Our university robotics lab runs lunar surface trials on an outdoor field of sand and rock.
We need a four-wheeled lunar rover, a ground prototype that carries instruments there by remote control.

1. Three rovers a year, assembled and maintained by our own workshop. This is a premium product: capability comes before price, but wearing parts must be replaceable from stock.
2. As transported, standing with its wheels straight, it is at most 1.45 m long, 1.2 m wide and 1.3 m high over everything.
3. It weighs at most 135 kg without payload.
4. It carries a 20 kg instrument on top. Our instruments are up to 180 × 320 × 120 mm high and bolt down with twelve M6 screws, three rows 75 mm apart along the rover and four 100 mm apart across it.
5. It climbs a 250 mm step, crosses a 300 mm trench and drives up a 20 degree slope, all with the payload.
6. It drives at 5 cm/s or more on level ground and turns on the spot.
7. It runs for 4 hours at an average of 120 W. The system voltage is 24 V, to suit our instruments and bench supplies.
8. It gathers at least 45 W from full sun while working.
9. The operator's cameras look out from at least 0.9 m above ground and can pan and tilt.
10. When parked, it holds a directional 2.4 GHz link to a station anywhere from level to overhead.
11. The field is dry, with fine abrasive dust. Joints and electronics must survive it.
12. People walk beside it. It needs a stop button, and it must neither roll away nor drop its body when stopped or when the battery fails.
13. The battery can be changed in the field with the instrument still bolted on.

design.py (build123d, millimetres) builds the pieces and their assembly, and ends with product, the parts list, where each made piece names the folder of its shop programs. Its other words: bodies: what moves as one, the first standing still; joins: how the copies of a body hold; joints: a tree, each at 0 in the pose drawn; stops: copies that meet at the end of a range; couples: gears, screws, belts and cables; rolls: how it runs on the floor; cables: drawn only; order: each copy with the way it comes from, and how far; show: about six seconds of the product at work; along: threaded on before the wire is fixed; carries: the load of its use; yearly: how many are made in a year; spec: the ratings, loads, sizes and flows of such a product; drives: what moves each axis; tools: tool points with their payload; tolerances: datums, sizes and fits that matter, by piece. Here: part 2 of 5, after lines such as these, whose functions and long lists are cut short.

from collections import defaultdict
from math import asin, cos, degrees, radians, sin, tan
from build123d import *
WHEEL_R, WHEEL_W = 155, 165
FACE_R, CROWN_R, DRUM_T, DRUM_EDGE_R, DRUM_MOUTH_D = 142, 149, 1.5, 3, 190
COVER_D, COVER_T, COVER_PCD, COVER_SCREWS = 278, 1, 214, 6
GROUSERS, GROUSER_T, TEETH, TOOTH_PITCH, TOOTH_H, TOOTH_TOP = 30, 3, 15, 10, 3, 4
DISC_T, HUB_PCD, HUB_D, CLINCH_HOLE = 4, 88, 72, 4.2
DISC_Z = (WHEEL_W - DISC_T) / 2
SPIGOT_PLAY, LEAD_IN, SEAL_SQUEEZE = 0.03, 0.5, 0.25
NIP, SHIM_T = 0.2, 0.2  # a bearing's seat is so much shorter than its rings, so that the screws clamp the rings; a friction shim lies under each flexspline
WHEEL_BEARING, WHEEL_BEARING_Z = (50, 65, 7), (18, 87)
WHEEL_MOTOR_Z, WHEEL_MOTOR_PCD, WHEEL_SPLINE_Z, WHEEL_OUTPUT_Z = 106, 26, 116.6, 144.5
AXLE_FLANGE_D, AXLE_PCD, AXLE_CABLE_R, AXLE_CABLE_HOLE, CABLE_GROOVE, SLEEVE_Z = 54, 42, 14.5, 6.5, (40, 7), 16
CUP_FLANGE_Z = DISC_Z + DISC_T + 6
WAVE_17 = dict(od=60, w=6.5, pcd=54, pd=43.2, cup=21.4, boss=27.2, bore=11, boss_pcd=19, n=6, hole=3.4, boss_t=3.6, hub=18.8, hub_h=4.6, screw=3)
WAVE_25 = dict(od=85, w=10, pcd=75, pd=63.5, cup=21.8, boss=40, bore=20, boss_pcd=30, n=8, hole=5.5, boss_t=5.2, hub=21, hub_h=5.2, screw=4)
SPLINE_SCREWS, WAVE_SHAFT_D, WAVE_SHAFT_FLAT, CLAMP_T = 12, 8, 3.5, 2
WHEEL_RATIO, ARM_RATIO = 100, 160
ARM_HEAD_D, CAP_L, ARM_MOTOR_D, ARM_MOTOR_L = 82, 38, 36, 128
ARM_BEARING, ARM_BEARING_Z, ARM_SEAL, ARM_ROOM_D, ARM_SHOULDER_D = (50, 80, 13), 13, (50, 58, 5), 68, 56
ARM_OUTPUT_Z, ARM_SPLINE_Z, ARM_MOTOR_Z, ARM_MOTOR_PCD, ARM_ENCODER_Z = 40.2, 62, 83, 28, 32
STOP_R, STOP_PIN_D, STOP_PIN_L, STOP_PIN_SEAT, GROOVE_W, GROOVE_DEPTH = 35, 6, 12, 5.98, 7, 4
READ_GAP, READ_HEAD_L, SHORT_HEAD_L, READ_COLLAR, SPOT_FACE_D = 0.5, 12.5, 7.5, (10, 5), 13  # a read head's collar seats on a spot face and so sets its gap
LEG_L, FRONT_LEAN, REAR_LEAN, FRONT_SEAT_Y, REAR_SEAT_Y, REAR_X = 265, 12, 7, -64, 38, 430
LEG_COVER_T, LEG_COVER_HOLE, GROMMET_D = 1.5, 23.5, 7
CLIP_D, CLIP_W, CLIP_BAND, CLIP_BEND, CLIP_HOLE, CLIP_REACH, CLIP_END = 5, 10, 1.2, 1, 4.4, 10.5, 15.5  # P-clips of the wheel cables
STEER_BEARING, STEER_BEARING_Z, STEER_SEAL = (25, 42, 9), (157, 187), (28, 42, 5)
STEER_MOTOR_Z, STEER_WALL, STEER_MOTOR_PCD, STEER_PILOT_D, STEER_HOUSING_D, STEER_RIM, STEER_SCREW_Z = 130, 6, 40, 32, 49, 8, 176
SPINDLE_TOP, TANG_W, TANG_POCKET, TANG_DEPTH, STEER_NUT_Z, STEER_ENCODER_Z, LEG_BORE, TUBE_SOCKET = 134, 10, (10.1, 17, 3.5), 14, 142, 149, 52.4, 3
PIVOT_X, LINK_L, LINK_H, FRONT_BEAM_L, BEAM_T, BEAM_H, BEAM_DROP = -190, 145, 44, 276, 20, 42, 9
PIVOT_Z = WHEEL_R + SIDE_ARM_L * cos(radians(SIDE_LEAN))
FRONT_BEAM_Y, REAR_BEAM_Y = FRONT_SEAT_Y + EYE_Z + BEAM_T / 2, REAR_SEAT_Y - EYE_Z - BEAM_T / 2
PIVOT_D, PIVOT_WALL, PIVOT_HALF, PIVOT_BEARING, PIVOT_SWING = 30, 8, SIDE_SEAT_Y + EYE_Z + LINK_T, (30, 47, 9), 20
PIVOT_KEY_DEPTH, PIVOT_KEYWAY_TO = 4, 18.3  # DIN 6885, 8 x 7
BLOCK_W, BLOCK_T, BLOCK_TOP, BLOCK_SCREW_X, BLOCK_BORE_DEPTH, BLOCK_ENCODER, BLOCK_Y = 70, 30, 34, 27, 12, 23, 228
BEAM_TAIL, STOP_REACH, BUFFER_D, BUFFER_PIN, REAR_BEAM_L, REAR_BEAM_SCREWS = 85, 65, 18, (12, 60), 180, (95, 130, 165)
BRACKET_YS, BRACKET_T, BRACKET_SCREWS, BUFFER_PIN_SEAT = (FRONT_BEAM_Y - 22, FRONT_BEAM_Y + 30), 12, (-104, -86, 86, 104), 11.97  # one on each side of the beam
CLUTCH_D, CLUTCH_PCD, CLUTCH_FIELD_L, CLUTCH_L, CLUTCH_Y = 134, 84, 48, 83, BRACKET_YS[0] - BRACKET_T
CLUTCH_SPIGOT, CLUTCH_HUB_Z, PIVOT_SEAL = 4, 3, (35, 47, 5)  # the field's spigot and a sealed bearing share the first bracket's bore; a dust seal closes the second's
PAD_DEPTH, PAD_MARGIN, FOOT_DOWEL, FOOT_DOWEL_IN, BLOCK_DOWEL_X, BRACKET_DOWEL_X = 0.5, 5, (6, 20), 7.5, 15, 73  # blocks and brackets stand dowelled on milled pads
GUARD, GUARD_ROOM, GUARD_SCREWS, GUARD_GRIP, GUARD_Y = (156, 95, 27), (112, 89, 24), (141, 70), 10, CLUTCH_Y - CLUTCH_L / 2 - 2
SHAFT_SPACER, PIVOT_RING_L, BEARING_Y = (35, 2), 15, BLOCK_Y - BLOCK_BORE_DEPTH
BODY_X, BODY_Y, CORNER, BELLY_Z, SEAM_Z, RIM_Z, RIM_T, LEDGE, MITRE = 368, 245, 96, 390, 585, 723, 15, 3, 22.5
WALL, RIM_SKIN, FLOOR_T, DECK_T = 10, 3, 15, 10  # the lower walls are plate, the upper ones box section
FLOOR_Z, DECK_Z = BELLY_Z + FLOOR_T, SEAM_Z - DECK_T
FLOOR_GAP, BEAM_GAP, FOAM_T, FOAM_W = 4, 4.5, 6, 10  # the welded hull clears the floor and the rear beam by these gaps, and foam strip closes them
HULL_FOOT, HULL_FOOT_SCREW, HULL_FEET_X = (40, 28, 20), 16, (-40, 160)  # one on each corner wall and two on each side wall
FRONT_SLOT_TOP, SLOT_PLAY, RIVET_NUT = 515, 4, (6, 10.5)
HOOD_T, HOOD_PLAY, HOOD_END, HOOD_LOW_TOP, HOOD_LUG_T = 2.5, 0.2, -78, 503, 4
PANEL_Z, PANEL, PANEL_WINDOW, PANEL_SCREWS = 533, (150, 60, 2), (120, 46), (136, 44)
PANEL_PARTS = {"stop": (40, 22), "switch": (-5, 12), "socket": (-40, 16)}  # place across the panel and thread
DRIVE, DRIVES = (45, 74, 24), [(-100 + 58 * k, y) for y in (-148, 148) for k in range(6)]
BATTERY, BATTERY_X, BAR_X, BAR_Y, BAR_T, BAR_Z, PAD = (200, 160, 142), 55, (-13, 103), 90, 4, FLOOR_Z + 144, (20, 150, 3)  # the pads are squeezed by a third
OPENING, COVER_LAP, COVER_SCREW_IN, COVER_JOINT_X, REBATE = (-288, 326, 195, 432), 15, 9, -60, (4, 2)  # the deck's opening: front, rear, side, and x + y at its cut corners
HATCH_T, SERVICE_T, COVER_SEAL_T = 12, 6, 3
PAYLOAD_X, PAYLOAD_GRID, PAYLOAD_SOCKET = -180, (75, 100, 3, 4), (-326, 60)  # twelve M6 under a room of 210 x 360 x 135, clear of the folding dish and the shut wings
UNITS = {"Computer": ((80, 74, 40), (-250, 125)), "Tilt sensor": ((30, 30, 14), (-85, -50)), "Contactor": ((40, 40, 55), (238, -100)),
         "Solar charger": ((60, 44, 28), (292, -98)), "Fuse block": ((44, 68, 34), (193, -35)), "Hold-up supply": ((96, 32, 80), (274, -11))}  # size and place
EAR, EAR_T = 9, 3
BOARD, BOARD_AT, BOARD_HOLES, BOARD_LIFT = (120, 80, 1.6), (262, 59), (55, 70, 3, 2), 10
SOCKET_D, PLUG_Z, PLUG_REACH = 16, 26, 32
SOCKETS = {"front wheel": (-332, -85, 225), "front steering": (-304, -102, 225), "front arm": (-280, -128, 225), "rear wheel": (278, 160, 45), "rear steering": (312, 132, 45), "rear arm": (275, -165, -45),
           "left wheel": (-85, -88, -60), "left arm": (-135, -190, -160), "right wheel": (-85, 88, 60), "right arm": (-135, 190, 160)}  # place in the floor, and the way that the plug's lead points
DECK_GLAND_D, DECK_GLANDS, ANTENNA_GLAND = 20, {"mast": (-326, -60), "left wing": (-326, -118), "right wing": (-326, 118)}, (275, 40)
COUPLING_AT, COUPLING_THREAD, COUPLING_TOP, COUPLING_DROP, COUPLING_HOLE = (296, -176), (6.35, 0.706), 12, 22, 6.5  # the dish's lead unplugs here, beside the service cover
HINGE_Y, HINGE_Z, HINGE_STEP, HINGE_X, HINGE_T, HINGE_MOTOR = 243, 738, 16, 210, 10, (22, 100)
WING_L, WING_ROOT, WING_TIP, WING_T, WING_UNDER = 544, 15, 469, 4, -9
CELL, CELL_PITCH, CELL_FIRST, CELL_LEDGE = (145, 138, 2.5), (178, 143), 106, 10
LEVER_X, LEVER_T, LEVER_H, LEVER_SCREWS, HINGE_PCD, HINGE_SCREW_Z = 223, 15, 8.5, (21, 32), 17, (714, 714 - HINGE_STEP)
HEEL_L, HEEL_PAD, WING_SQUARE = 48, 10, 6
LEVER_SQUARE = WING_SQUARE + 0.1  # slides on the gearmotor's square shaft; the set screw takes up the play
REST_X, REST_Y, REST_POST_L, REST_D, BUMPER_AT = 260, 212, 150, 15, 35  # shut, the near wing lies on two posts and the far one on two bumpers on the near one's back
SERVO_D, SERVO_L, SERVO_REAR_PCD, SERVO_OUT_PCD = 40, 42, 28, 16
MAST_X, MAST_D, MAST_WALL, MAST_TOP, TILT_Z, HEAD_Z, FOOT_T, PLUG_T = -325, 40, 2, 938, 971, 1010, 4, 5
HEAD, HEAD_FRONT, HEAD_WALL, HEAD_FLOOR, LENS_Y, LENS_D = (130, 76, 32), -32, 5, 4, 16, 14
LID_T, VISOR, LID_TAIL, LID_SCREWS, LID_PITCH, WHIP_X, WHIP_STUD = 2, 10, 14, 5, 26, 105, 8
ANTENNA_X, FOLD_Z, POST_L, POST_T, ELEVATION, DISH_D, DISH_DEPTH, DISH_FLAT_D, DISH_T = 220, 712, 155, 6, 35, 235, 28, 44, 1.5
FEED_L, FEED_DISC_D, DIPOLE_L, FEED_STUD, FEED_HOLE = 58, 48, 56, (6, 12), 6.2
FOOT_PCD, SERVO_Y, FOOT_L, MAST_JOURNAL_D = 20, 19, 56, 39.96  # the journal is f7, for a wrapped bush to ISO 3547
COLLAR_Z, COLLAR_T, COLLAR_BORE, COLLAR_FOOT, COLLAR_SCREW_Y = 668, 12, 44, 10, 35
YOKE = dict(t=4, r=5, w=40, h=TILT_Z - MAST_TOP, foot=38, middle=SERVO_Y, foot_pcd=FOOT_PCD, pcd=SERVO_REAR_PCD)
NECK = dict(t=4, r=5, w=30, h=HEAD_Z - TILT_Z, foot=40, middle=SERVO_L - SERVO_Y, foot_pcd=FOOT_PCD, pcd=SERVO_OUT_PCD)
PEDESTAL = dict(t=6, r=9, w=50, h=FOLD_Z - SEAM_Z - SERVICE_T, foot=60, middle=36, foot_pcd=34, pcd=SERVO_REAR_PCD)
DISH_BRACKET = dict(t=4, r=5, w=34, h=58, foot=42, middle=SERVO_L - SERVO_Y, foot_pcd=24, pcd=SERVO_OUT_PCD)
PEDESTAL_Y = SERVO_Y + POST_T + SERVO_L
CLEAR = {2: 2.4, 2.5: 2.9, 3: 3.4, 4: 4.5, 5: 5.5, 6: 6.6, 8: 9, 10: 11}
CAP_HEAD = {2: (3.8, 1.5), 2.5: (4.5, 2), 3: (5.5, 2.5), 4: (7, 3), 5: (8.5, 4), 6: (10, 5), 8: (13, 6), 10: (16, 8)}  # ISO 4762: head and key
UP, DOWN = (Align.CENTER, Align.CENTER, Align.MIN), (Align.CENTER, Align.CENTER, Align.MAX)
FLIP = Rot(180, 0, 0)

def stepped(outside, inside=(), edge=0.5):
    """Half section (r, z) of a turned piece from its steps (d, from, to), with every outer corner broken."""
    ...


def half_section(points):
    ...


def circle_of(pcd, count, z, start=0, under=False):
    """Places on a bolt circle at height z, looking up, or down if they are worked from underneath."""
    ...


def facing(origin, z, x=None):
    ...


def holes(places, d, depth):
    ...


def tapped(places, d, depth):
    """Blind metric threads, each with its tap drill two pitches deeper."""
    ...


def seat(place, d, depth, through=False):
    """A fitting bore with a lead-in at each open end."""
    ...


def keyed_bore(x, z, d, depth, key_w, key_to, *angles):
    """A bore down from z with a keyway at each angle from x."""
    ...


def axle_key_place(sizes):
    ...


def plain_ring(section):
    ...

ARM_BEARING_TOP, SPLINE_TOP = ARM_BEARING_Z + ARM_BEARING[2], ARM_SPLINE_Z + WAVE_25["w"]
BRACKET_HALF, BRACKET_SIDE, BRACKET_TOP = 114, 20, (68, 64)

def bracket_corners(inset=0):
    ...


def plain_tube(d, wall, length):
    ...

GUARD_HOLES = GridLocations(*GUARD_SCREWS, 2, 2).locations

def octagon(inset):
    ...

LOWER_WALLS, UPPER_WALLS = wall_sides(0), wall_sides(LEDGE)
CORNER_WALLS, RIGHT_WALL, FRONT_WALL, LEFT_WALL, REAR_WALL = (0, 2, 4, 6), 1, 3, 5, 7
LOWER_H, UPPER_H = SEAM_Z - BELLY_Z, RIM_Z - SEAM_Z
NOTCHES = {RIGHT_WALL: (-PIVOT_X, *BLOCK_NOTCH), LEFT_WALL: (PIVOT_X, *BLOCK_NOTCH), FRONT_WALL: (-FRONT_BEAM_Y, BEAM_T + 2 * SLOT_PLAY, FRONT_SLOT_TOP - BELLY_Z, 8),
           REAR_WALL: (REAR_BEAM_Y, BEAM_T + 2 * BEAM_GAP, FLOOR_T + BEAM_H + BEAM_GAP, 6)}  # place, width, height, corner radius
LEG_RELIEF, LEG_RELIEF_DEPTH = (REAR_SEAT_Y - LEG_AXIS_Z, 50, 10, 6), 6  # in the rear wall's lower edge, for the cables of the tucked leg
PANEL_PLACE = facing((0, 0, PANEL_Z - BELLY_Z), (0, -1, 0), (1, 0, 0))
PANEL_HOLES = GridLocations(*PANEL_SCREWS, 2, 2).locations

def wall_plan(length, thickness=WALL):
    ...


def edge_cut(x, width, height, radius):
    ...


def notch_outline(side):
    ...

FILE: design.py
def lower_wall(side):
    with BuildPart() as wall:
        extrude(wall_plan(LOWER_WALLS[side][0]), amount=LOWER_H)
        if side in NOTCHES:
            extrude(notch_outline(side), amount=-WALL, mode=Mode.SUBTRACT)
        if side == REAR_WALL:
            with BuildSketch(PANEL_PLACE):
                RectangleRounded(*PANEL_WINDOW, 8)
            extrude(amount=-WALL, mode=Mode.SUBTRACT)
            holes([PANEL_PLACE * hole for hole in PANEL_HOLES], 4, WALL)
            extrude(edge_cut(*LEG_RELIEF), amount=-LEG_RELIEF_DEPTH, mode=Mode.SUBTRACT)
    return wall.part


def make_lower_left_wall():
    return lower_wall(LEFT_WALL)


def make_lower_right_wall():
    return lower_wall(RIGHT_WALL)


def make_lower_front_wall():
    return lower_wall(FRONT_WALL)


def make_lower_rear_wall():
    return lower_wall(REAR_WALL)


def make_lower_corner_wall():
    return lower_wall(CORNER_WALLS[0])


RIVET_NUTS = {LEFT_WALL: [facing((s * (HINGE_X + HINGE_T / 2), 0, z - SEAM_Z), (0, -1, 0)) for s in (-1, 1) for z in HINGE_SCREW_Z],
              FRONT_WALL: [facing((s * COLLAR_SCREW_Y, RIM_T, COLLAR_Z + COLLAR_T / 2 - SEAM_Z), (0, 1, 0)) for s in (-1, 1)]}  # their holes also vent the welded ring
RIVET_NUTS[RIGHT_WALL] = RIVET_NUTS[LEFT_WALL]


def upper_wall(side):
    length = UPPER_WALLS[side][0]
    with BuildPart() as wall:
        extrude(wall_plan(length, RIM_T), amount=UPPER_H)
        with Locations((0, RIM_T / 2, UPPER_H / 2)):
            Box(length, RIM_T - 2 * RIM_SKIN, UPPER_H - 2 * RIM_SKIN, mode=Mode.SUBTRACT)
        if side in RIVET_NUTS:
            holes(RIVET_NUTS[side], RIVET_NUT[0], RIM_SKIN)
    return wall.part


def make_upper_side_wall():
    return upper_wall(LEFT_WALL)


def make_upper_front_wall():
    return upper_wall(FRONT_WALL)


def make_upper_rear_wall():
    return upper_wall(REAR_WALL)


def make_upper_corner_wall():
    return upper_wall(CORNER_WALLS[0])


def ears(size, at, z):
    return [Pos(at[0], at[1] + s * (size[1] + EAR) / 2, z) for s in (-1, 1)]


BLOCK_BOLTS = [(PIVOT_X + x, s * (BLOCK_Y - BLOCK_T / 2)) for s in (-1, 1) for x in (-BLOCK_SCREW_X, BLOCK_SCREW_X)]
BRACKET_BOLTS = [(PIVOT_X + x, y - BRACKET_T / 2) for y in BRACKET_YS for x in BRACKET_SCREWS]
FOOT_DOWELS = [*[(PIVOT_X + x, s * (BLOCK_Y - BLOCK_T / 2)) for s in (-1, 1) for x in (-BLOCK_DOWEL_X, BLOCK_DOWEL_X)], *[(PIVOT_X + s * BRACKET_DOWEL_X, y - BRACKET_T / 2) for y in BRACKET_YS for s in (-1, 1)]]
FOOT_PADS = [*[(s * (BLOCK_Y - BLOCK_T / 2), BLOCK_W, BLOCK_T) for s in (-1, 1)], *[(y - BRACKET_T / 2, 2 * BRACKET_HALF, BRACKET_T) for y in BRACKET_YS]]  # y, and the foot's size
BEAM_BOLTS = [(REAR_X - x, REAR_BEAM_Y) for x in REAR_BEAM_SCREWS]
HULL_FEET = [(side, LOWER_WALLS[side][1] * Pos(x, WALL)) for side, x in [*[(side, 0) for side in CORNER_WALLS], *[(side, s * x) for side, s in ((LEFT_WALL, 1), (RIGHT_WALL, -1)) for x in HULL_FEET_X]]]
HULL_BOLTS = [tuple((place * Pos(0, HULL_FOOT_SCREW)).position)[:2] for _, place in HULL_FEET]
BAR_POSTS = [(x, s * BAR_Y) for x in BAR_X for s in (-1, 1)]
BOARD_POSTS = [tuple((Pos(*BOARD_AT) * hole).position)[:2] for hole in GridLocations(*BOARD_HOLES).locations]
PEDESTAL_PLACE = Pos(ANTENNA_X, PEDESTAL_Y, SEAM_Z + SERVICE_T)
REST_POSTS = [(s * REST_X, REST_Y) for s in (-1, 1)]
HOOD_FRONT, HOOD_SIDES = WALL + FLOOR_GAP - BODY_X, (BRACKET_YS[0] + HOOD_PLAY, BRACKET_YS[1] - BRACKET_T - HOOD_PLAY)
HOOD_Y, HOOD_W, HOOD_H = sum(HOOD_SIDES) / 2, HOOD_SIDES[1] - HOOD_SIDES[0], FRONT_SLOT_TOP + 2 * HOOD_T - FLOOR_Z
HOOD_SCREWS = [(HOOD_FRONT + 22, HOOD_SIDES[0] - 7), (HOOD_FRONT + 22, HOOD_SIDES[1] + 7), (HOOD_END + 7, HOOD_Y)]


def foot_pad(y, length, width):
    with BuildSketch() as pad:
        with Locations((PIVOT_X, y)):
            RectangleRounded(length + 2 * PAD_MARGIN, width + 2 * PAD_MARGIN, 5.5)
    return pad.sketch


def make_floor():
    """The rear carriage: it carries the pivot, the rear beam and the hull."""
    with BuildPart() as floor:
        with BuildSketch():
            Polygon(*octagon(WALL + FLOOR_GAP), align=None)
            with Locations((PIVOT_X + BEAM_TAIL + 12, FRONT_BEAM_Y)):
                RectangleRounded(BODY_X, BEAM_T + 2 * SLOT_PLAY, 8, align=(Align.MAX, Align.CENTER), mode=Mode.SUBTRACT)
            with Locations((PIVOT_X, GUARD_Y)):
                RectangleRounded(CLUTCH_D - 8, GUARD_ROOM[1], 4, mode=Mode.SUBTRACT)
        extrude(amount=FLOOR_T)
        for pad in FOOT_PADS:
            extrude(foot_pad(*pad).moved(Pos(0, 0, FLOOR_T)), amount=-PAD_DEPTH, mode=Mode.SUBTRACT)
        holes([Pos(*p, FLOOR_T) for p in BLOCK_BOLTS + BRACKET_BOLTS], CLEAR[6], FLOOR_T)
        holes([Pos(*p, FLOOR_T) for p in FOOT_DOWELS], STOP_PIN_SEAT, FLOOR_T)
        holes([Pos(*p, FLOOR_T) for p in HULL_BOLTS + BEAM_BOLTS], CLEAR[8], FLOOR_T)
        holes([Pos(x, y, FLOOR_T) for x, y, _ in SOCKETS.values()], SOCKET_D, FLOOR_T)  # M16 x 1.5
        tapped([ear for size, at in [*UNITS.values(), *[(DRIVE, at) for at in DRIVES]] for ear in ears(size, at, FLOOR_T)] + [Pos(*p, FLOOR_T) for p in BOARD_POSTS + HOOD_SCREWS], 3, 7)
        tapped([Pos(*p, FLOOR_T) for p in BAR_POSTS], 5, 9.5)
        tapped([Pos(PIVOT_X, GUARD_Y) * hole * FLIP for hole in GUARD_HOLES], 4, 7.5)
    return floor.part


def make_beam_hood():
    """It shuts the front beam's slot off from the electronics; the clutch brackets close its side windows. z = 0 is the floor."""
    low = HOOD_LOW_TOP - FLOOR_Z
    with BuildPart() as hood:
        for wall, mode in ((0, Mode.ADD), (HOOD_T, Mode.SUBTRACT)):
            with BuildSketch(Plane.XZ.offset(-HOOD_Y)):
                Polygon((HOOD_FRONT, 0), (HOOD_END - wall, 0), (HOOD_END - wall, low - wall), (HOOD_FRONT + 60, low - wall), (HOOD_FRONT + 20, HOOD_H - wall), (HOOD_FRONT, HOOD_H - wall), align=None)
            extrude(amount=HOOD_W / 2 - wall, both=True, mode=mode)
        with BuildSketch(Plane.XZ.offset(-HOOD_Y)):
            Polygon(*[(PIVOT_X + x, PIVOT_Z - FLOOR_Z + z) for x, z in bracket_corners(6)], align=None)
        extrude(amount=HOOD_W, both=True, mode=Mode.SUBTRACT)
        extrude(hood_mouth(), amount=HOOD_T)
        with BuildSketch():
            for (x, y), size in zip(HOOD_SCREWS, ((24, 15), (24, 15), (15, 24))):
                with Locations((x, y)):
                    Rectangle(*size)
                    Circle(CLEAR[3] / 2, mode=Mode.SUBTRACT)
        extrude(amount=HOOD_LUG_T)
    return hood.part


def hood_mouth():
    """The flange that faces the front wall."""
    with BuildSketch(Plane.YZ.offset(HOOD_FRONT)) as mouth:
        with Locations((HOOD_Y, 0)):
            Rectangle(HOOD_W + 2 * (FOAM_W - HOOD_T), HOOD_H + FOAM_W - HOOD_T, align=(Align.CENTER, Align.MIN))
            Rectangle(HOOD_W - 2 * HOOD_T, HOOD_H - HOOD_T, align=(Align.CENTER, Align.MIN), mode=Mode.SUBTRACT)
    return mouth.sketch


def opening(out=0):
    """The deck's opening, grown by out."""
    front, rear, side, corner = OPENING[0] - out, OPENING[1] + out, OPENING[2] + out, OPENING[3] + out * 2 ** 0.5
    half = [(rear, corner - rear), (corner - side, side), (side - corner, side), (front, corner + front)]
    with BuildSketch() as outline:
        Polygon(*half, *[(x, -y) for x, y in half[::-1]], align=None)
        fillet(outline.vertices(), 15 + out)
    return outline.sketch


def cover_screws(xs, end, end_ys):
    return [*[(x, s * (OPENING[2] + COVER_SCREW_IN)) for x in xs for s in (-1, 1)], *[(end, y) for y in end_ys]]


HATCH_HOLES = cover_screws((-215, -80), OPENING[0] - COVER_SCREW_IN, (-90, 90))
SERVICE_HOLES = cover_screws((-40, 90, 220), OPENING[1] + COVER_SCREW_IN, (-70, 70))


def make_deck():
    """A frame round the opening through which every unit on the floor is reached."""
    with BuildPart() as deck:
        with BuildSketch():
            Polygon(*octagon(WALL + 0.1), align=None)
            add(opening(), mode=Mode.SUBTRACT)
        extrude(amount=DECK_T)
        extrude(opening(REBATE[0]).moved(Pos(0, 0, DECK_T)), amount=-REBATE[1], mode=Mode.SUBTRACT)
        holes([Pos(*p, DECK_T) for p in DECK_GLANDS.values()], DECK_GLAND_D, DECK_T)  # M20 x 1.5
        holes([Pos(*PAYLOAD_SOCKET, DECK_T)], SOCKET_D, DECK_T)  # M16 x 1.5
        holes([Pos(*COUPLING_AT, DECK_T)], COUPLING_HOLE, DECK_T)
        holes([Pos(*p, DECK_T) for p in HATCH_HOLES + SERVICE_HOLES + REST_POSTS], 5, DECK_T)  # M5
        holes([Pos(MAST_X, 0) * p for p in circle_of(SERVO_REAR_PCD, 4, DECK_T, 45)], CLEAR[4], DECK_T)  # wide, so that the pan servo is set under the collar
    return deck.part


def cover_outline(way):
    """The part of the covers before (-1) or behind (1) their joint."""
    with BuildSketch() as outline:
        add(opening(COVER_LAP))
        with Locations((COVER_JOINT_X + way * (1 - BODY_X), 0)):
            Rectangle(2 * BODY_X, 2 * BODY_Y, mode=Mode.SUBTRACT)
    return outline.sketch


def make_hatch():
    """The payload is bolted to it; the computer and the pivot lie under it."""
    with BuildPart() as hatch:
        extrude(cover_outline(-1), amount=HATCH_T)
        holes([Pos(*p, HATCH_T) for p in HATCH_HOLES], CLEAR[5], HATCH_T)
        tapped([Pos(PAYLOAD_X, 0, HATCH_T) * hole for hole in GridLocations(*PAYLOAD_GRID).locations], 6, 8)
    return hatch.part


def make_service_cover():
    """It lifts off with the antenna, and the payload stays on: battery, fuses, drives and board lie under it."""
    with BuildPart() as cover:
        extrude(cover_outline(1), amount=SERVICE_T)
        holes([Pos(*p, SERVICE_T) for p in SERVICE_HOLES], CLEAR[5], SERVICE_T)
        holes([Pos(*ANTENNA_GLAND, SERVICE_T)], DECK_GLAND_D, SERVICE_T)  # M20 x 1.5
        holes([Pos(ANTENNA_X, PEDESTAL_Y, SERVICE_T) * p for p in foot_holes(PEDESTAL, 0)], 4, SERVICE_T)  # M4
    return cover.part


def make_hull_foot():
    """Welded to a wall at y = 0, then drilled and tapped to the floor's pattern."""
    with BuildPart() as foot:
        Box(*HULL_FOOT, align=(Align.CENTER, Align.MIN, Align.MIN))
        holes([Pos(0, HULL_FOOT_SCREW, HULL_FOOT[2])], 8, HULL_FOOT[2])
    return foot.part


def make_battery_bar():
    with BuildPart() as bar:
        with BuildSketch():
            SlotCenterToCenter(2 * BAR_Y, 20, rotation=90)
            with GridLocations(1, 2 * BAR_Y, 1, 2):
                Circle(CLEAR[5] / 2, mode=Mode.SUBTRACT)
        extrude(amount=BAR_T)
    return bar.part


def make_battery_frame():
    with BuildPart() as frame:
        with BuildSketch():
            RectangleRounded(BATTERY[0] + 20, 2 * BAR_Y + 18, 12)
            RectangleRounded(BATTERY[0] + 1, BATTERY[1] + 1, 5, mode=Mode.SUBTRACT)
            with Locations(*[(x - BATTERY_X, y) for x, y in BAR_POSTS]):
                Circle(CLEAR[5] / 2, mode=Mode.SUBTRACT)
        extrude(amount=BAR_T)
    return frame.part


def make_switch_panel():
    with BuildPart() as panel:
        with BuildSketch():
            RectangleRounded(*PANEL[:2], 4)
            with Locations(*PANEL_HOLES):
                Circle(CLEAR[4] / 2, mode=Mode.SUBTRACT)
            for x, d in PANEL_PARTS.values():
                with Locations((x, 0)):
                    Circle(d / 2 + 0.15, mode=Mode.SUBTRACT)
        extrude(amount=PANEL[2])
    return panel.part


def make_brake_board():
    with BuildPart() as board:
        with BuildSketch():
            Rectangle(*BOARD[:2])
            with GridLocations(*BOARD_HOLES):
                Circle(1.6, mode=Mode.SUBTRACT)
        extrude(amount=BOARD[2])
    return board.part


# ---------------------------------------------------------------- wings; x points from the hinge to the tip

CELLS = [(CELL_FIRST + row * CELL_PITCH[1], column * CELL_PITCH[0]) for row in range(3) for column in (-1, 0, 1)]
WING_SCREWS = [(x, s * (LEVER_X + LEVER_T / 2)) for s in (-1, 1) for x in LEVER_SCREWS]
HINGE_HOLES = [HINGE_SCREW_Z[0] - HINGE_Z - k * HINGE_STEP for k in range(3)]
HINGE_LEG_X = BODY_Y - LEDGE - HINGE_Y


def make_wing_plate():
    with BuildPart() as plate:
        with BuildSketch():
            with Locations((WING_ROOT, 0)):
                RectangleRounded(WING_TIP - WING_ROOT, WING_L, 2, align=(Align.MIN, Align.CENTER))
            with Locations(*CELLS):
                RectangleRounded(CELL[1] - 2 * CELL_LEDGE, CELL[0] - 2 * CELL_LEDGE, 10, mode=Mode.SUBTRACT)
            with Locations(*WING_SCREWS):
                Circle(CLEAR[3] / 2, mode=Mode.SUBTRACT)
        extrude(amount=WING_T)
    return plate.part


def make_hinge_bracket():
    with BuildPart() as bracket:
        with BuildSketch():
            Circle(12)
            with Locations((HINGE_LEG_X, 0)):
                Rectangle(HINGE_T, 6 - HINGE_HOLES[-1], align=(Align.MIN, Align.MAX))
            Circle(6, mode=Mode.SUBTRACT)
        extrude(amount=HINGE_T)
        holes(circle_of(HINGE_PCD, 3, HINGE_T, 90), CLEAR[2], HINGE_T)
        holes([facing((HINGE_LEG_X + HINGE_T, y, HINGE_T / 2), (1, 0, 0)) for y in HINGE_HOLES], CLEAR[4], HINGE_T)
    return bracket.part


def make_wing_lever():
    """The open wing rests with this lever's heel on the wall, not on its gearing."""
    low = WING_UNDER - LEVER_H
    with BuildPart() as lever:
        with BuildSketch() as outline:
            Circle(8)
            Polygon((0, 0), (0, HEEL_PAD + 2 - HEEL_L), (HINGE_LEG_X, HEEL_PAD - HEEL_L), (HINGE_LEG_X, -HEEL_L), (7, -HEEL_L), (13, low), (38, low), (38, WING_UNDER), (12, WING_UNDER), (8, 0), align=None)
            fillet(outline.vertices().sort_by_distance((13, low))[0], 2)
            Rectangle(LEVER_SQUARE, LEVER_SQUARE, mode=Mode.SUBTRACT)
        extrude(amount=LEVER_T)
        holes([facing((x, WING_UNDER, LEVER_T / 2), (0, 1, 0)) for x in LEVER_SCREWS], 3, LEVER_H)
        holes([facing((0, 8, LEVER_T / 2), (0, 1, 0))], 4, 6)
    return lever.part


# ---------------------------------------------------------------- mast and antenna

MAST_L = MAST_TOP - PLUG_T - (SEAM_Z + SERVO_L + FOOT_L)
MAST_FOOT = stepped([(MAST_JOURNAL_D, 0, FOOT_L), (MAST_D - 2 * MAST_WALL - 0.3, FOOT_L, FOOT_L + 20)], [(0, 0, FOOT_T), (26, FOOT_T, FOOT_L + 20)])
MAST_PLUG = stepped([(MAST_D - 2 * MAST_WALL - 0.3, -20, 0), (MAST_D, 0, PLUG_T)], [(10, -20, PLUG_T)])
COLLAR_SCREWS = [facing((COLLAR_FOOT + LEDGE + RIM_T - BODY_X - MAST_X, s * COLLAR_SCREW_Y, COLLAR_T / 2), (1, 0, 0)) for s in (-1, 1)]
HEAD_MIDDLE = HEAD_FRONT + HEAD[0] / 2
LID_HOLES = [Pos(HEAD_MIDDLE, 0) * hole for hole in GridLocations(LID_PITCH, HEAD[1] - HEAD_WALL, LID_SCREWS, 2).locations]
HEAD_CABLES_Y, LENS_Z = (-14, 14), 17
HEAD_GROMMETS = [facing((HEAD_FRONT + HEAD[0], y, LENS_Z), (1, 0, 0)) for y in HEAD_CABLES_Y]


def foot_holes(sizes, z):
    return [Pos(0, -sizes["middle"]) * p for p in circle_of(sizes["foot_pcd"], 4, z, 45)]


def upright_holes(sizes):
    return [facing((0, sizes["t"], sizes["h"]), (0, 1, 0), (1, 0, 0)) * p for p in circle_of(sizes["pcd"], 4, 0, 45)]


def angle_bracket(sizes, foot_d, centre_d=0):
    """The foot lies on z = 0 toward -y; the upright's inner face is y = 0."""
    t, r, w, h = (sizes[k] for k in "trwh")
    with BuildPart() as bracket:
        with BuildSketch(Plane.YZ) as section:
            Polygon((-sizes["foot"], 0), (t, 0), (t, h), (0, h), (0, t), (-sizes["foot"], t), align=None)
            fillet(section.vertices().sort_by_distance((0, t))[0], r)
            fillet(section.vertices().sort_by_distance((t, 0))[0], r + t)
        extrude(amount=w / 2, both=True)
        with Locations((0, t / 2, h)):
            Cylinder(w / 2, t, rotation=(90, 0, 0))
        holes(foot_holes(sizes, t), foot_d, t)
        holes(upright_holes(sizes), CLEAR[3], t)
        if centre_d:
            holes([Pos(0, -sizes["middle"], t)], centre_d, t)
    return bracket.part


def make_mast_yoke():
    return angle_bracket(YOKE, CLEAR[3])


def make_head_neck():
    return angle_bracket(NECK, CLEAR[3])


def make_antenna_pedestal():
    return angle_bracket(PEDESTAL, CLEAR[4])


def make_dish_bracket():
    return angle_bracket(DISH_BRACKET, 3, FEED_HOLE)


def make_mast_foot():
    with BuildPart() as foot:
        revolve(half_section(MAST_FOOT), axis=Axis.Z)
        holes(circle_of(SERVO_OUT_PCD, 4, FOOT_T, 45), CLEAR[3], FOOT_T)
    return foot.part


def make_mast_tube():
    return plain_tube(MAST_D, MAST_WALL, MAST_L)


def make_mast_collar():
    """Screwed to the front wall, it takes a push on the mast off the pan servo's bearing."""
    back = BODY_X - LEDGE - RIM_T + MAST_X
    with BuildPart() as collar:
        with BuildSketch():
            Circle(COLLAR_BORE / 2 + 5)
            Rectangle(back, COLLAR_BORE + 10, align=(Align.MAX, Align.CENTER))
            with Locations((-back, 0)):
                Rectangle(COLLAR_FOOT, 2 * COLLAR_SCREW_Y + 14, align=(Align.MIN, Align.CENTER))
                Rectangle(back, COLLAR_BORE, align=(Align.MAX, Align.CENTER), mode=Mode.SUBTRACT)
        extrude(amount=COLLAR_T)
        seat(Pos(0, 0, COLLAR_T), COLLAR_BORE, COLLAR_T)
        holes(COLLAR_SCREWS, CLEAR[4], COLLAR_FOOT)
    return collar.part


def make_mast_plug():
    with BuildPart() as plug:
        revolve(half_section(MAST_PLUG), axis=Axis.Z)
        tapped(circle_of(FOOT_PCD, 4, PLUG_T, 45), 3, 7)
    return plug.part


def make_camera_housing():
    with BuildPart() as housing:
        with BuildSketch(Pos(HEAD_MIDDLE, 0)):
            RectangleRounded(*HEAD[:2], 4)
        extrude(amount=HEAD[2])
        with BuildSketch(Pos(HEAD_MIDDLE, 0, HEAD_FLOOR)):
            RectangleRounded(HEAD[0] - 2 * HEAD_WALL, HEAD[1] - 2 * HEAD_WALL, 5.5)
        extrude(amount=HEAD[2], mode=Mode.SUBTRACT)
        holes(circle_of(FOOT_PCD, 4, HEAD_FLOOR, 45), 3, HEAD_FLOOR)
        tapped([Pos(0, 0, HEAD[2]) * hole for hole in LID_HOLES], 2.5, 5)
        holes([facing((HEAD_FRONT, s * LENS_Y, LENS_Z), (-1, 0, 0)) for s in (-1, 1)], LENS_D + 0.1, HEAD_WALL)
        holes(HEAD_GROMMETS, GROMMET_D, HEAD_WALL)
    return housing.part


def make_camera_lid():
    with BuildPart() as lid:
        with BuildSketch():
            with Locations((HEAD_FRONT - VISOR, 0)):
                RectangleRounded(VISOR + HEAD[0] + LID_TAIL, HEAD[1] + 4, 6, align=(Align.MIN, Align.CENTER))
            with Locations(*LID_HOLES):
                Circle(CLEAR[2.5] / 2, mode=Mode.SUBTRACT)
            with Locations((WHIP_X, 0)):
                Circle(CLEAR[5] / 2, mode=Mode.SUBTRACT)
        extrude(amount=LID_T)
    return lid.part


def make_antenna_post():
    with BuildPart() as post:
        with BuildSketch() as outline:
            Circle(15)
            with Locations((POST_L, 0)):
                Circle(SERVO_D / 2)
            Rectangle(POST_L, 20, align=(Align.MIN, Align.CENTER))
            fillet([v for v in outline.vertices() if abs(abs(v.Y) - 10) < 0.01], 10)
        extrude(amount=POST_T)
        holes(circle_of(SERVO_OUT_PCD, 4, POST_T, 45), CLEAR[3], POST_T)
        holes([Pos(POST_L, 0) * p for p in circle_of(SERVO_REAR_PCD, 4, POST_T, 45)], CLEAR[3], POST_T)
    return post.part


def dish_face():
    """The dish's inside, from the flat to the rim."""
    return Edge.make_tangent_arc((DISH_FLAT_D / 2, DISH_T), (1, 0), (DISH_D / 2, DISH_T + DISH_DEPTH))

def make_dish():
    inside = dish_face()
    back = [inside @ k + (inside % k).rotate(Axis.Z, -90) * DISH_T for k in (0, 0.5, 1)]
    with BuildPart() as dish:
        with BuildSketch(Plane.XZ):
            with BuildLine():
                add(inside)
                Line(inside @ 1, back[2])
                ThreePointArc(*back)
                Polyline(back[0], (FEED_HOLE / 2, 0), (FEED_HOLE / 2, DISH_T), inside @ 0)
            make_face()
        revolve(axis=Axis.Z)
        holes(circle_of(DISH_BRACKET["foot_pcd"], 4, DISH_T, 45), CLEAR[3], DISH_T)
    return dish.part


# ---------------------------------------------------------------- bought parts, to their catalogue sizes

def rounds(*steps, bore=0):
    """A round part from its steps (d, from, to)."""
    with BuildPart() as part:
        revolve(half_section(stepped(steps, [(bore, steps[0][1], steps[-1][2])] if bore else (), 0.3)), axis=Axis.Z)
    return part.part


def socket_screw(d, length, head):
    """head: its half section from the shank to the top; the hexagon socket is sunk from there."""
    top, tip = head[-1][1], 0.12 * d
    with BuildPart() as screw:
        revolve(half_section([(0, -length), (d / 2 - tip, -length), (d / 2, tip - length), *head, (0, top)]), axis=Axis.Z)
        with BuildSketch(Plane.XY.offset(top)):
            RegularPolygon(min(CAP_HEAD[d][1], 1.5 * head[-1][0]) / 2, 6, major_radius=False)
        extrude(amount=-0.45 * d, mode=Mode.SUBTRACT)
    return screw.part


def make_cap_screw(d, length):
    r = CAP_HEAD[d][0] / 2
    return socket_screw(d, length, [(d / 2, 0), (r, 0), (r, 0.9 * d), (r - 0.1 * d, d)])


def make_button_screw(d, length):
    return socket_screw(d, length, [(d / 2, 0), (0.95 * d, 0), (0.95 * d, 0.1 * d), (0.72 * d, 0.4 * d), (0.42 * d, 0.55 * d)])


def make_countersunk_screw(d, length):
    return socket_screw(d, length, [(d / 2, -0.62 * d), (1.12 * d, 0)])


def make_set_screw(d, length):
    return socket_screw(d, length, [(d / 2, 0)])


def make_nut(d, flats, height):
    with BuildPart() as nut:
        with BuildSketch():
            RegularPolygon(flats / 2, 6, major_radius=False)
            Circle(d / 2, mode=Mode.SUBTRACT)
        extrude(amount=height)
    return nut.part


def make_nylon_insert_nut():
    with BuildPart() as nut:
        add(make_nut(8, 13, 6.8))
        add(rounds((12, 6.8, 9.2), bore=8))
    return nut.part


def make_rivet_nut():
    """As set: upset behind the skin. Its small head sinks flush and is left out"""
    d, length = RIVET_NUT
    return plain_ring(stepped([(d, -length, -RIM_SKIN - 1.2), (d + 2, -RIM_SKIN - 1.2, -RIM_SKIN), (d, -RIM_SKIN, 0)], [(4, -length, -5.5), (4.6, -5.5, 0)], 0.3))


def make_bearing_lock_nut(thread, face, d, width):
    with BuildPart() as nut:
        add(rounds((face, 0, 1), (d, 1, width), bore=thread))
        with PolarLocations(d / 2, 4, 45):
            Box(4, 5, width, align=UP, mode=Mode.SUBTRACT)
    return nut.part


def make_standoff(d, flats, length, stud):
    with BuildPart() as standoff:
        with BuildSketch():
            RegularPolygon(flats / 2, 6, major_radius=False)
        extrude(amount=length)
        Cylinder(d / 2, stud, align=DOWN)
        holes([Pos(0, 0, length)], d, 2 * d + 1)
    return standoff.part


def make_key(width, height, length, square=False):
    """The floor of its keyway is z = 0; its length lies along x."""
    with BuildPart() as key:
        with BuildSketch():
            if square:
                Rectangle(length, width)
            else:
                SlotOverall(length, width)
        extrude(amount=height)
    return key.part


def make_friction_shim(wave):
    with BuildPart() as shim:
        with BuildSketch():
            Circle(wave["boss"] / 2)
            Circle(wave["bore"] / 2 + 0.1, mode=Mode.SUBTRACT)
            with PolarLocations(wave["boss_pcd"] / 2, wave["n"]):
                Circle(wave["hole"] / 2, mode=Mode.SUBTRACT)
        extrude(amount=SHIM_T)
    return shim.part


def make_inner_ring(d, outer, width):
    return rounds((d + 0.32 * (outer - d), 0, width), bore=d)


def make_outer_ring(d, outer, width):
    """With the rolling elements, which stand back from its faces."""
    land = d + 0.68 * (outer - d)
    return plain_ring(stepped([(outer, 0, width)], [(land, 0, 0.3), (d + 0.32 * (outer - d) + 0.06, 0.3, width - 0.3), (land, width - 0.3, width)], 0.3))


def make_steering_bearing_ring(inner):
    """The inner ring's shoulder lies at z = 0, and takes thrust along z."""
    d, outer, width = STEER_BEARING
    narrow, wide, land = (d + k * (outer - d) for k in (0.25, 0.4, 0.68))
    if inner:
        return rounds((wide, 0, 3), (narrow, 3, width), bore=d)
    return plain_ring(stepped([(outer, 0, width)], [(land, 0, 0.3), (wide + 0.06, 0.3, 3.03), (narrow + 0.06, 3.03, width - 0.3), (land, width - 0.3, width)], 0.3))  # the balls are drawn as one with it


ARM_BEARING_D, ARM_BEARING_OD, ARM_BEARING_B = ARM_BEARING
ARM_BEARING_PITCH, ARM_BEARING_ROLLER = 64.3, 4.9


def make_arm_bearing_outer_ring():
    p, h, c = ARM_BEARING_PITCH / 2, ARM_BEARING_ROLLER * 0.707, ARM_BEARING_B / 2
    with BuildPart() as ring:
        with BuildSketch(Plane.XZ):
            with BuildLine():  # the V is the rollers' track
                Polyline((p + 0.25, 0), (ARM_BEARING_OD / 2, 0), (ARM_BEARING_OD / 2, ARM_BEARING_B), (p + 0.25, ARM_BEARING_B), (p + 0.25, c + h), (p + 0.25 + h, c), (p + 0.25, c - h), close=True)
            make_face()
        revolve(axis=Axis.Z)
        chamfer(ring.edges().filter_by(GeomType.CIRCLE).group_by(SortBy.RADIUS)[-1], ARM_BEARING_B * 0.05)
        with BuildSketch(Plane.XZ):  # the seam of the split ring
            with Locations((ARM_BEARING_OD / 2, c)):
                Rectangle(0.8, ARM_BEARING_B * 0.04)
        revolve(axis=Axis.Z, mode=Mode.SUBTRACT)
    return ring.part


def make_arm_bearing_inner_ring():
    p, h, c = ARM_BEARING_PITCH / 2, ARM_BEARING_ROLLER * 0.707, ARM_BEARING_B / 2
    with BuildPart() as ring:
        with BuildSketch(Plane.XZ):
            with BuildLine():  # the row of crossed rollers is drawn as one ridge on this ring
                Polyline((ARM_BEARING_D / 2, 0), (p - 0.25, 0), (p - 0.25, c - h), (p, c - h), (p + h, c), (p, c + h), (p - 0.25, c + h), (p - 0.25, ARM_BEARING_B), (ARM_BEARING_D / 2, ARM_BEARING_B), close=True)
            make_face()
        revolve(axis=Axis.Z)
        chamfer(ring.edges().filter_by(GeomType.CIRCLE).group_by(SortBy.RADIUS)[0], ARM_BEARING_B * 0.05)
    return ring.part


def make_lip_seal(d, outer, width):
    d, outer = d - SEAL_SQUEEZE, outer + SEAL_SQUEEZE
    return plain_ring([(outer / 2, 0), (outer / 2, width), (outer / 2 - 1, width), (outer / 2 - 1, 1), (d / 2 + 1.5, 1), (d / 2 + 1, 3), (d / 2, 3), (d / 2, 2.5), (d / 2 + 0.6, 0)])


def make_circular_spline(wave):
    with BuildPart() as spline:
        add(rounds((wave["od"], 0, wave["w"]), bore=wave["pd"] + 0.1))  # its fine teeth are drawn smooth
        holes(circle_of(wave["pcd"], SPLINE_SCREWS, wave["w"]), CLEAR[wave["screw"]], wave["w"])
    return spline.part


def make_flexspline(wave):
    r, low, boss = wave["pd"] / 2, -wave["cup"], wave["boss"] / 2
    with BuildPart() as cup:
        revolve(half_section([(wave["bore"] / 2, low), (boss, low), (boss, low + 1.2), (r - 2, low + 1.2), (r - 0.3, low + 3), (r - 0.3, -0.5), (r, 0), (r, wave["w"]), (r - 0.9, wave["w"]),
                              (r - 0.9, low + 3.3), (r - 2.3, low + 1.8), (boss, low + 1.8), (boss, low + wave["boss_t"]), (wave["bore"] / 2, low + wave["boss_t"])]), axis=Axis.Z)
        holes(circle_of(wave["boss_pcd"], wave["n"], 0), wave["hole"], wave["cup"])
    return cup.part


def flatted(d, flat):
    with BuildSketch() as section:
        Circle(d / 2)
        with Locations((flat, 0)):
            Rectangle(d, d, align=(Align.MIN, Align.CENTER), mode=Mode.SUBTRACT)
    return section.sketch


def make_wave_generator(wave):
    top = wave["w"] + wave["hub_h"]
    with BuildPart() as plug:
        add(rounds((wave["pd"] - 1.9, 0, wave["w"] - 0.3), (wave["hub"], wave["w"] - 0.3, top)))
        extrude(flatted(WAVE_SHAFT_D, WAVE_SHAFT_FLAT), amount=top, mode=Mode.SUBTRACT)
    return plug.part


# Gearmotors, their shafts ordered with flats: body, length, pilot, screws, their size and circle, shaft, its length, the length of its shoulder, and each flat's distance and angle
ARM_MOTOR = dict(d=ARM_MOTOR_D, l=ARM_MOTOR_L, pilot=22, n=4, screw=3, pcd=ARM_MOTOR_PCD, start=45, shaft=WAVE_SHAFT_D, reach=ARM_MOTOR_Z - ARM_SPLINE_Z - 0.2,
                 shoulder=ARM_MOTOR_Z - SPLINE_TOP - WAVE_25["hub_h"], flats=[(WAVE_SHAFT_FLAT, 0)])
WHEEL_MOTOR = dict(d=32, l=85, pilot=20, n=4, screw=3, pcd=WHEEL_MOTOR_PCD, start=45, shaft=WAVE_SHAFT_D, reach=WHEEL_SPLINE_Z + WAVE_17["w"] - WHEEL_MOTOR_Z - 0.2,
                   shoulder=6, flats=[(WAVE_SHAFT_FLAT, 0)])
STEER_MOTOR = dict(d=52, l=108, pilot=STEER_PILOT_D, n=4, screw=5, pcd=STEER_MOTOR_PCD, start=45, shaft=14, reach=SPINDLE_TOP + TANG_DEPTH - STEER_MOTOR_Z - 0.5,
                   shoulder=SPINDLE_TOP - STEER_MOTOR_Z - 0.5, flats=[(TANG_W / 2, 0), (TANG_W / 2, 180)])
WING_MOTOR = dict(d=HINGE_MOTOR[0], l=HINGE_MOTOR[1], pilot=11.9, n=3, screw=2, pcd=HINGE_PCD, start=90, shaft=7.6, collar=8, reach=LEVER_X + LEVER_T - HINGE_X,
                  shoulder=LEVER_X - HINGE_X, flats=[(WING_SQUARE / 2, 90 * k) for k in range(4)])


def motor_holes(motor):
    return circle_of(motor["pcd"], motor["n"], 0, motor["start"], under=True)


def make_gearmotor_case(motor):
    """The mounting face is z = 0; the shaft points down."""
    d, length = motor["d"], motor["l"]
    with BuildPart() as case:
        add(rounds((motor["pilot"] - SPIGOT_PLAY, -2, 0), (d, 0, 0.45 * length), (d - 1, 0.45 * length, 0.8 * length), (d, 0.8 * length, length)))
        holes([Pos(0, 0, -2) * FLIP], motor.get("collar", motor["shaft"] + 2) + 0.05, 12)
        holes(motor_holes(motor), motor["screw"], 8)
    return case.part


def make_gearmotor_shaft(motor):
    d, reach = motor["shaft"], motor["reach"]
    with BuildPart() as shaft:
        add(rounds((d, -reach, -motor["shoulder"]), (motor.get("collar", d + 2), -motor["shoulder"], 10)))
        for flat, angle in motor["flats"]:
            with Locations(Rot(0, 0, angle) * Pos(flat, 0, -motor["shoulder"])):
                Box(d, d, reach, align=(Align.MIN, Align.CENTER, Align.MAX), mode=Mode.SUBTRACT)
        if d == WAVE_SHAFT_D:
            holes([Pos(0, 0, -reach) * FLIP], 3, 9)
    return shaft.part


SERVO_REAR, SERVO_FRONT = circle_of(SERVO_REAR_PCD, 4, 0, 45, under=True), circle_of(SERVO_OUT_PCD, 4, SERVO_L, 45)


def make_servo_case():
    with BuildPart() as case:
        add(rounds((SERVO_D, 0, 18), (SERVO_D - 2, 18, 24), (SERVO_D, 24, SERVO_L - 3)))
        holes([Pos(0, 0, SERVO_L)], 24.05, 12)
        holes(SERVO_REAR, 3, 8)
    return case.part


def make_servo_output():
    with BuildPart() as output:
        add(rounds((24, SERVO_L - 12, SERVO_L)))
        holes(SERVO_FRONT, 3, 8)
    return output.part


CLUTCH_HOLES = circle_of(CLUTCH_PCD, 6, 0, 30, under=True)


def make_clutch_field():
    with BuildPart() as field:
        add(rounds((PIVOT_SEAL[1] - SPIGOT_PLAY, -CLUTCH_SPIGOT, 0), (CLUTCH_D, 0, CLUTCH_FIELD_L), bore=SHAFT_SPACER[0] + 2))
        holes([Pos(0, 0, CLUTCH_FIELD_L)], 50.6, CLUTCH_FIELD_L - CLUTCH_HUB_Z + 1)
        holes(CLUTCH_HOLES, 8, 16)
    return field.part


def make_clutch_armature():
    with BuildPart() as armature:  # its face teeth are drawn smooth
        add(rounds((50, CLUTCH_HUB_Z, CLUTCH_FIELD_L), (CLUTCH_D - 2, CLUTCH_FIELD_L, CLUTCH_FIELD_L + 20), (70, CLUTCH_FIELD_L + 20, CLUTCH_L)))
        keyed_bore(0, CLUTCH_L, PIVOT_D, CLUTCH_L - CLUTCH_HUB_Z, 8, PIVOT_KEYWAY_TO, 0)
    return armature.part


def make_cased_unit(size):
    """A boxed unit with two ears, and on top its keyed sockets with their plugs."""
    length, width, height = size
    with BuildPart() as unit:
        Box(length, width, height - 6, align=UP)
        fillet(unit.edges().filter_by(Axis.Z), 2)
        Box(min(length - 6, 24), width + 2 * EAR, EAR_T, align=UP)
        with GridLocations(1, 12, 1, (width - 6) // 12):
            Box(length - 8, 11, height, align=UP)
            with Locations((length / 2 - 4, 0, 0)):
                Box(3, 4, height - 2, align=UP)
        holes(ears(size, (0, 0), EAR_T), CLEAR[3], EAR_T)
    return unit.part


def make_block(size, radius):
    with BuildPart() as block:
        with BuildSketch():
            RectangleRounded(*size[:2], radius)
        extrude(amount=size[2])
    return block.part


def make_read_head(length):
    """Its collar bears at z = 0; it reads toward -z."""
    with BuildPart() as head:
        add(rounds((8, -length, 0)))
        with BuildSketch():
            RegularPolygon(READ_COLLAR[0] / 2, 6, major_radius=False)
        extrude(amount=READ_COLLAR[1])
    return head.part


def make_bulkhead_socket():
    with BuildPart() as socket:
        add(rounds((SOCKET_D, -FLOOR_T, 3), (17, 3, 13)))
        add(make_nut(SOCKET_D, 19, 3))
        holes([Pos(0, 0, 13)], 12, 7)
        with Locations((6, 0, 6)):
            Box(3, 2, 7, align=UP)  # the key
    return socket.part


def make_angled_plug():
    """In its socket's coordinates; the lead leaves along x."""
    with BuildPart() as plug:
        add(rounds((21, 5, 18), (17, 18, PLUG_Z + 8)))
        holes([Pos(0, 0, 5) * FLIP], 17, 8)
        with Locations(facing((0, 0, PLUG_Z), (1, 0, 0))):
            Cylinder(6.5, PLUG_REACH, align=UP)
    return plug.part


def make_socket_cap():
    with BuildPart() as cap:
        add(rounds((21, 5, 16)))
        holes([Pos(0, 0, 5) * FLIP], 17, 8)
    return cap.part


def make_dish_feed():
    with BuildPart() as feed:
        add(rounds((FEED_STUD[0], -FEED_STUD[1], 0), (14, 0, 3), (8, 3, FEED_L - 1.5), (FEED_DISC_D, FEED_L - 1.5, FEED_L)))
        with Locations((0, 0, FEED_L / 2)):
            Cylinder(1.5, DIPOLE_L, rotation=(90, 0, 0))
    return feed.part


def make_floor_seal():
    """Foam strip round the floor's edge, from one side of the beam's slot to the other."""
    with BuildPart() as strip:
        with BuildSketch():
            Polygon(*octagon(WALL + FLOOR_GAP - FOAM_T), align=None)
            Polygon(*octagon(WALL + FLOOR_GAP), align=None, mode=Mode.SUBTRACT)
            with Locations((-BODY_X, FRONT_BEAM_Y)):
                Rectangle(BODY_X, BEAM_T + 2 * SLOT_PLAY, mode=Mode.SUBTRACT)
        extrude(amount=-FOAM_W)
    return strip.part


def make_hood_seal():
    with BuildPart() as strip:
        extrude(hood_mouth(), amount=-FOAM_T)
    return strip.part


def make_arch_seal(width, height, band, depth, radius):
    """Foam strip laid over three sides of a room that stands on y = 0."""
    with BuildPart() as strip:
        with BuildSketch() as outline:
            Rectangle(width + 2 * band, height + band, align=(Align.CENTER, Align.MIN))
            fillet(outline.vertices().group_by(Axis.Y)[-1], radius)
            Rectangle(width, height, align=(Align.CENTER, Align.MIN), mode=Mode.SUBTRACT)
        extrude(amount=depth)
    return strip.part


def make_cover_seal():
    with BuildPart() as strip:
        with BuildSketch():
            add(opening(REBATE[0]))
            add(opening(), mode=Mode.SUBTRACT)
        extrude(amount=COVER_SEAL_T)
    return strip.part


def make_deck_gland():
    with BuildPart() as gland:  # its slit seal, with a hole for each cable, is left out
        add(rounds((DECK_GLAND_D, -8, 7), (24, 7, 20), (20, 20, 24), bore=13))
        add(make_nut(16, 24, 5))
    return gland.part


CLIP_LOOP, CLIP_TOP = CLIP_D / 2 + CLIP_BAND, 2 * CLIP_BAND + 0.2


def make_p_clip():
    """The cable runs along y above the origin; the screw stands on x."""
    r, b, upper = (CLIP_D + CLIP_BAND) / 2, CLIP_BEND + CLIP_BAND / 2, CLIP_TOP - CLIP_BAND / 2
    fall = asin((CLIP_LOOP - upper - b) / (r + b))
    xb = (r + b) * cos(fall)
    with BuildPart() as band:
        with BuildLine(Plane.XZ) as path:
            Line((CLIP_END, CLIP_BAND / 2), (0, CLIP_BAND / 2))
            CenterArc((0, CLIP_LOOP), r, -90, -270 - degrees(fall))
            CenterArc((xb, upper + b), b, 180 - degrees(fall), 90 + degrees(fall))
            Line((xb, upper), (CLIP_END, upper))
        with BuildSketch(Plane(origin=(CLIP_END, 0, CLIP_BAND / 2), x_dir=(0, 1, 0), z_dir=(-1, 0, 0))):
            Rectangle(CLIP_W, CLIP_BAND)
        sweep(path=path.line)
        with Locations((CLIP_REACH, 0)):
            Cylinder(CLIP_HOLE / 2, 10, mode=Mode.SUBTRACT)
        fillet(band.edges().filter_by(Axis.Z).group_by(Axis.X)[-1], 0.4 * CLIP_W)
    return band.part


def make_camera():
    """It bears on the wall at z = 0 and looks along z."""
    with BuildPart() as camera:
        Box(22, 22, 24, align=DOWN)
        Cylinder(LENS_D / 2, HEAD_WALL + 4, align=UP)
    return camera.part


# ---------------------------------------------------------------- where each copy stands, and in what order it goes in

PLACES, BODIES, JOINS, JOINTS, COUPLES, DRIVEN, CABLES = defaultdict(list), defaultdict(list, body=[]), [], [], [], [], []
X, Y, Z = (1, 0, 0), (0, 1, 0), (0, 0, 1)
BACK = (0, 0, -1)
STOWED = {"mast pan": 90, "dish elevation": ELEVATION, "antenna fold": 90}
FIRST = {"antenna fold": {"dish elevation": ELEVATION}, "left wing": STOWED, "right wing": {**STOWED, "left wing": 180},  # what moves out of a joint's way
         "carriage pivot": {"front arm": 60, "left arm": -45, "right arm": -45}}  # on a flat floor it swings only with its wheels raised


def put(piece, body, *places):
    """Sets copies of a piece on a body and gives their names."""
    names = [f"{piece}-{len(PLACES[piece]) + k + 1}" for k in range(len(places))]
    PLACES[piece] += places
    BODIES[body] += names
    return names


def copies(piece, shape):
    return [place * shape for place in PLACES[piece]]


def point(frame, *at):
    return [round(v, 3) for v in (frame * Pos(*at)).position]


def way(frame, direction):
    return [round(v, 12) for v in (frame * Pos(*direction)).position - frame.position]


def step(names, frame=Pos(), direction=Z, travel=60):
    return {"put": names, "from": way(frame, direction), "travel": travel}


def aside(name, steps, frame=Pos(), direction=Z, travel=60):
    """Builds a group apart, then puts it in."""
    return [{"group": name, "steps": steps}, step(["@" + name], frame, direction, travel)]


def screws(piece, body, frame, places):
    places = [frame * place for place in places]
    return step(put(piece, body, *places), places[0], Z, float(piece.rpartition("x")[2]) + 8)


def join(kind, these, that):
    JOINS.extend([this, that[0], kind] for this in these)


def hinge(name, on, moves, frame, limits=None, **words):
    words.update({"after": FIRST[name]} if name in FIRST else {})
    JOINTS.append({"name": name, "type": "hinge", "on": on, "moves": moves, "at": point(frame, 0, 0, 0), "axis": way(frame, Z), **({"range": [round(v, 1) for v in limits]} if limits else {}), **words})


def drive(joint, by, rated, peak, speed, brake=False):
    DRIVEN.append({"joint": joint, "by": by, "rated": rated, "peak": peak, "speed": speed, "brake": brake})


def bearing(piece, outer_body, inner_body, place):
    return put(piece + " outer ring", outer_body, place) + put(piece + " inner ring", inner_body, place)


def wave_input(kind, motor, fixed, joint, wave, height, wall):
    """Gearmotor and wave generator on the wall that carries them; height: the motor's face above the circular spline's seat."""
    rotor, face = joint + " rotor", wave * Pos(0, 0, height)
    unit = put(f"{kind} gearmotor case", fixed, face) + put(f"{kind} gearmotor shaft", rotor, face)
    plug = put(f"{kind} wave generator", rotor, wave)
    hinge(rotor, fixed, rotor, wave)
    return unit, plug, [step(unit, wave, Z, 120), screws("Cap screw M3x10", fixed, face * Pos(0, 0, -wall), motor_holes(motor)), step(plug, wave, BACK, 30),
                        step(put("Large washer M3", rotor, wave * FLIP), wave, BACK, 10), screws("Cap screw with thread lock M3x8", rotor, wave * FLIP, [Pos(0, 0, 0.8)])]


def wheel_unit(name, fixed, frame, sizes):
    """A wheel with its drive, keyed into the leg. frame: z out along the axle, x down the leg."""
    wheel, axle_name, neck, journal = name + " wheel", sizes["name"], sizes["neck"], sizes["journal"]
    outward = Vector(way(frame, Z))
    spin = facing(frame.position, outward, Vector(BACK) + outward * outward.Z)
    wave, wave_spin = (f * Pos(0, 0, WHEEL_SPLINE_Z + WAVE_17["w"]) * FLIP for f in (frame, spin))
    far_side = spin * Pos(0, 0, WHEEL_W) * FLIP
    sleeve = put("Drive sleeve", fixed, frame)
    unit, plug, motor_steps = wave_input("Wheel", WHEEL_MOTOR, fixed, wheel, wave, WHEEL_MOTOR["reach"] + 0.2, 4)
    inner, outer = (bearing("Wheel bearing", wheel, fixed, frame * Pos(0, 0, z)) for z in WHEEL_BEARING_Z)
    hub, seal = put("Wheel hub", wheel, spin), put("Wheel seal", wheel, spin * Pos(0, 0, 11))
    disc, halves = put("Wheel disc", wheel, spin * Pos(0, 0, DISC_Z)), put("Drum half", wheel, spin, far_side)
    grousers = put("Grouser", wheel, *[spin * Rot(0, 0, 360 * k / GROUSERS) * Pos(0, GROUSER_T / 2, WHEEL_W / 2) * Rot(90, 0, 0) for k in range(GROUSERS)])
    join("press", seal + inner[:1] + outer[:1], hub)
    join("weld", halves, disc)  # TIG
    for half in halves:
        join("weld", grousers, [half])  # TIG, short stitches
    drum = [step(disc)]
    for half, side in zip(halves, (spin, far_side)):
        nuts = put("Clinch nut M3", wheel, *[side * place for place in circle_of(COVER_PCD, COVER_SCREWS, COVER_T + DRUM_T)])
        join("press", nuts, [half])
        drum += aside(f"{half} with nuts", [step([half]), step(nuts, side, Z, WHEEL_W / 2)], side, BACK)
    drum += [step(grousers[k:k + 6], spin * Rot(0, 0, 360 * (k + 2.5) / GROUSERS), X, 30) for k in range(0, GROUSERS, 6)]
    flexspline, boss = put("Wheel flexspline", wheel, wave_spin), spin * Pos(0, 0, WHEEL_OUTPUT_Z - WAVE_17["boss_t"])
    cup = [step(put("Drive cup", wheel, spin)), step(put("Wheel friction shim", wheel, spin * Pos(0, 0, WHEEL_OUTPUT_Z)), spin, BACK, 70), step(flexspline, spin, BACK, 70), step(put("Wheel flexspline clamp", wheel, boss), spin, BACK, 80),
           screws("Cap screw M3x12", wheel, boss, circle_of(WAVE_17["boss_pcd"], WAVE_17["n"], -CLAMP_T, under=True))]
    axle_piece, relief = put(axle_name, fixed, frame), put("Cable sleeve", fixed, frame * Pos(0, -AXLE_CABLE_R, -2))
    join("press", relief, axle_piece)
    key_place = frame * axle_key_place(sizes)
    steps = [step(sleeve), *motor_steps, step(put("Wheel circular spline", fixed, wave), frame, Z, 20),
             screws("Cap screw M3x12", fixed, wave, circle_of(WAVE_17["pcd"], SPLINE_SCREWS, 0, under=True)),
             step(outer, frame, BACK, 90), step(put("Wheel bearing spacer", fixed, frame * Pos(0, 0, WHEEL_BEARING_Z[0] + WHEEL_BEARING[2])), frame, BACK, 80),
             step(hub, frame, BACK, 90), step(inner, frame, BACK, 20), *aside(name + " axle", [step(axle_piece), step(relief, frame, Z, 20)], frame, BACK, 20),
             screws("Cap screw M4x20", fixed, frame, circle_of(AXLE_PCD, 6, 3, under=True)), step(seal, frame, BACK, neck + journal + 20),
             *aside(name + " drum", drum, spin, Z, 130), *aside(name + " drive cup", cup, spin, Z, 90), screws("Cap screw M5x20", wheel, spin, circle_of(HUB_PCD, 6, CUP_FLANGE_Z))]
    for cover, side in (("Inner wheel cover", spin), ("Outer wheel cover", far_side)):
        steps += [step(put(cover, wheel, side), side, BACK, neck + journal + 10), screws("Button screw with thread lock M3x6", wheel, side, circle_of(COVER_PCD, COVER_SCREWS, 0, under=True))]
    steps.append(step(put(axle_name + " key", fixed, key_place), key_place, Z, 10))
    hinge(wheel, fixed, wheel, frame if outward.Y < 0 else frame * FLIP)
    COUPLES.append({"follows": wheel + " rotor", "drive": wheel, "ratio": WHEEL_RATIO * round(-outward.Y), "between": plug + flexspline, "unit": True})
    drive(wheel, unit, 24, 54, 21.5, brake=True)
    TREADS.append([wheel, *grousers])
    end = frame * Pos(0, 0, -neck - journal) * FLIP
    return [*aside(wheel, steps, frame, Z, journal + 10), step(put(axle_name + " cap", fixed, end), end, Z, 10),
            screws(f"Countersunk screw with thread lock M{sizes['screw']}x{sizes['screw_l']}", fixed, end, [Pos(0, 0, sizes["cap"][1])])]
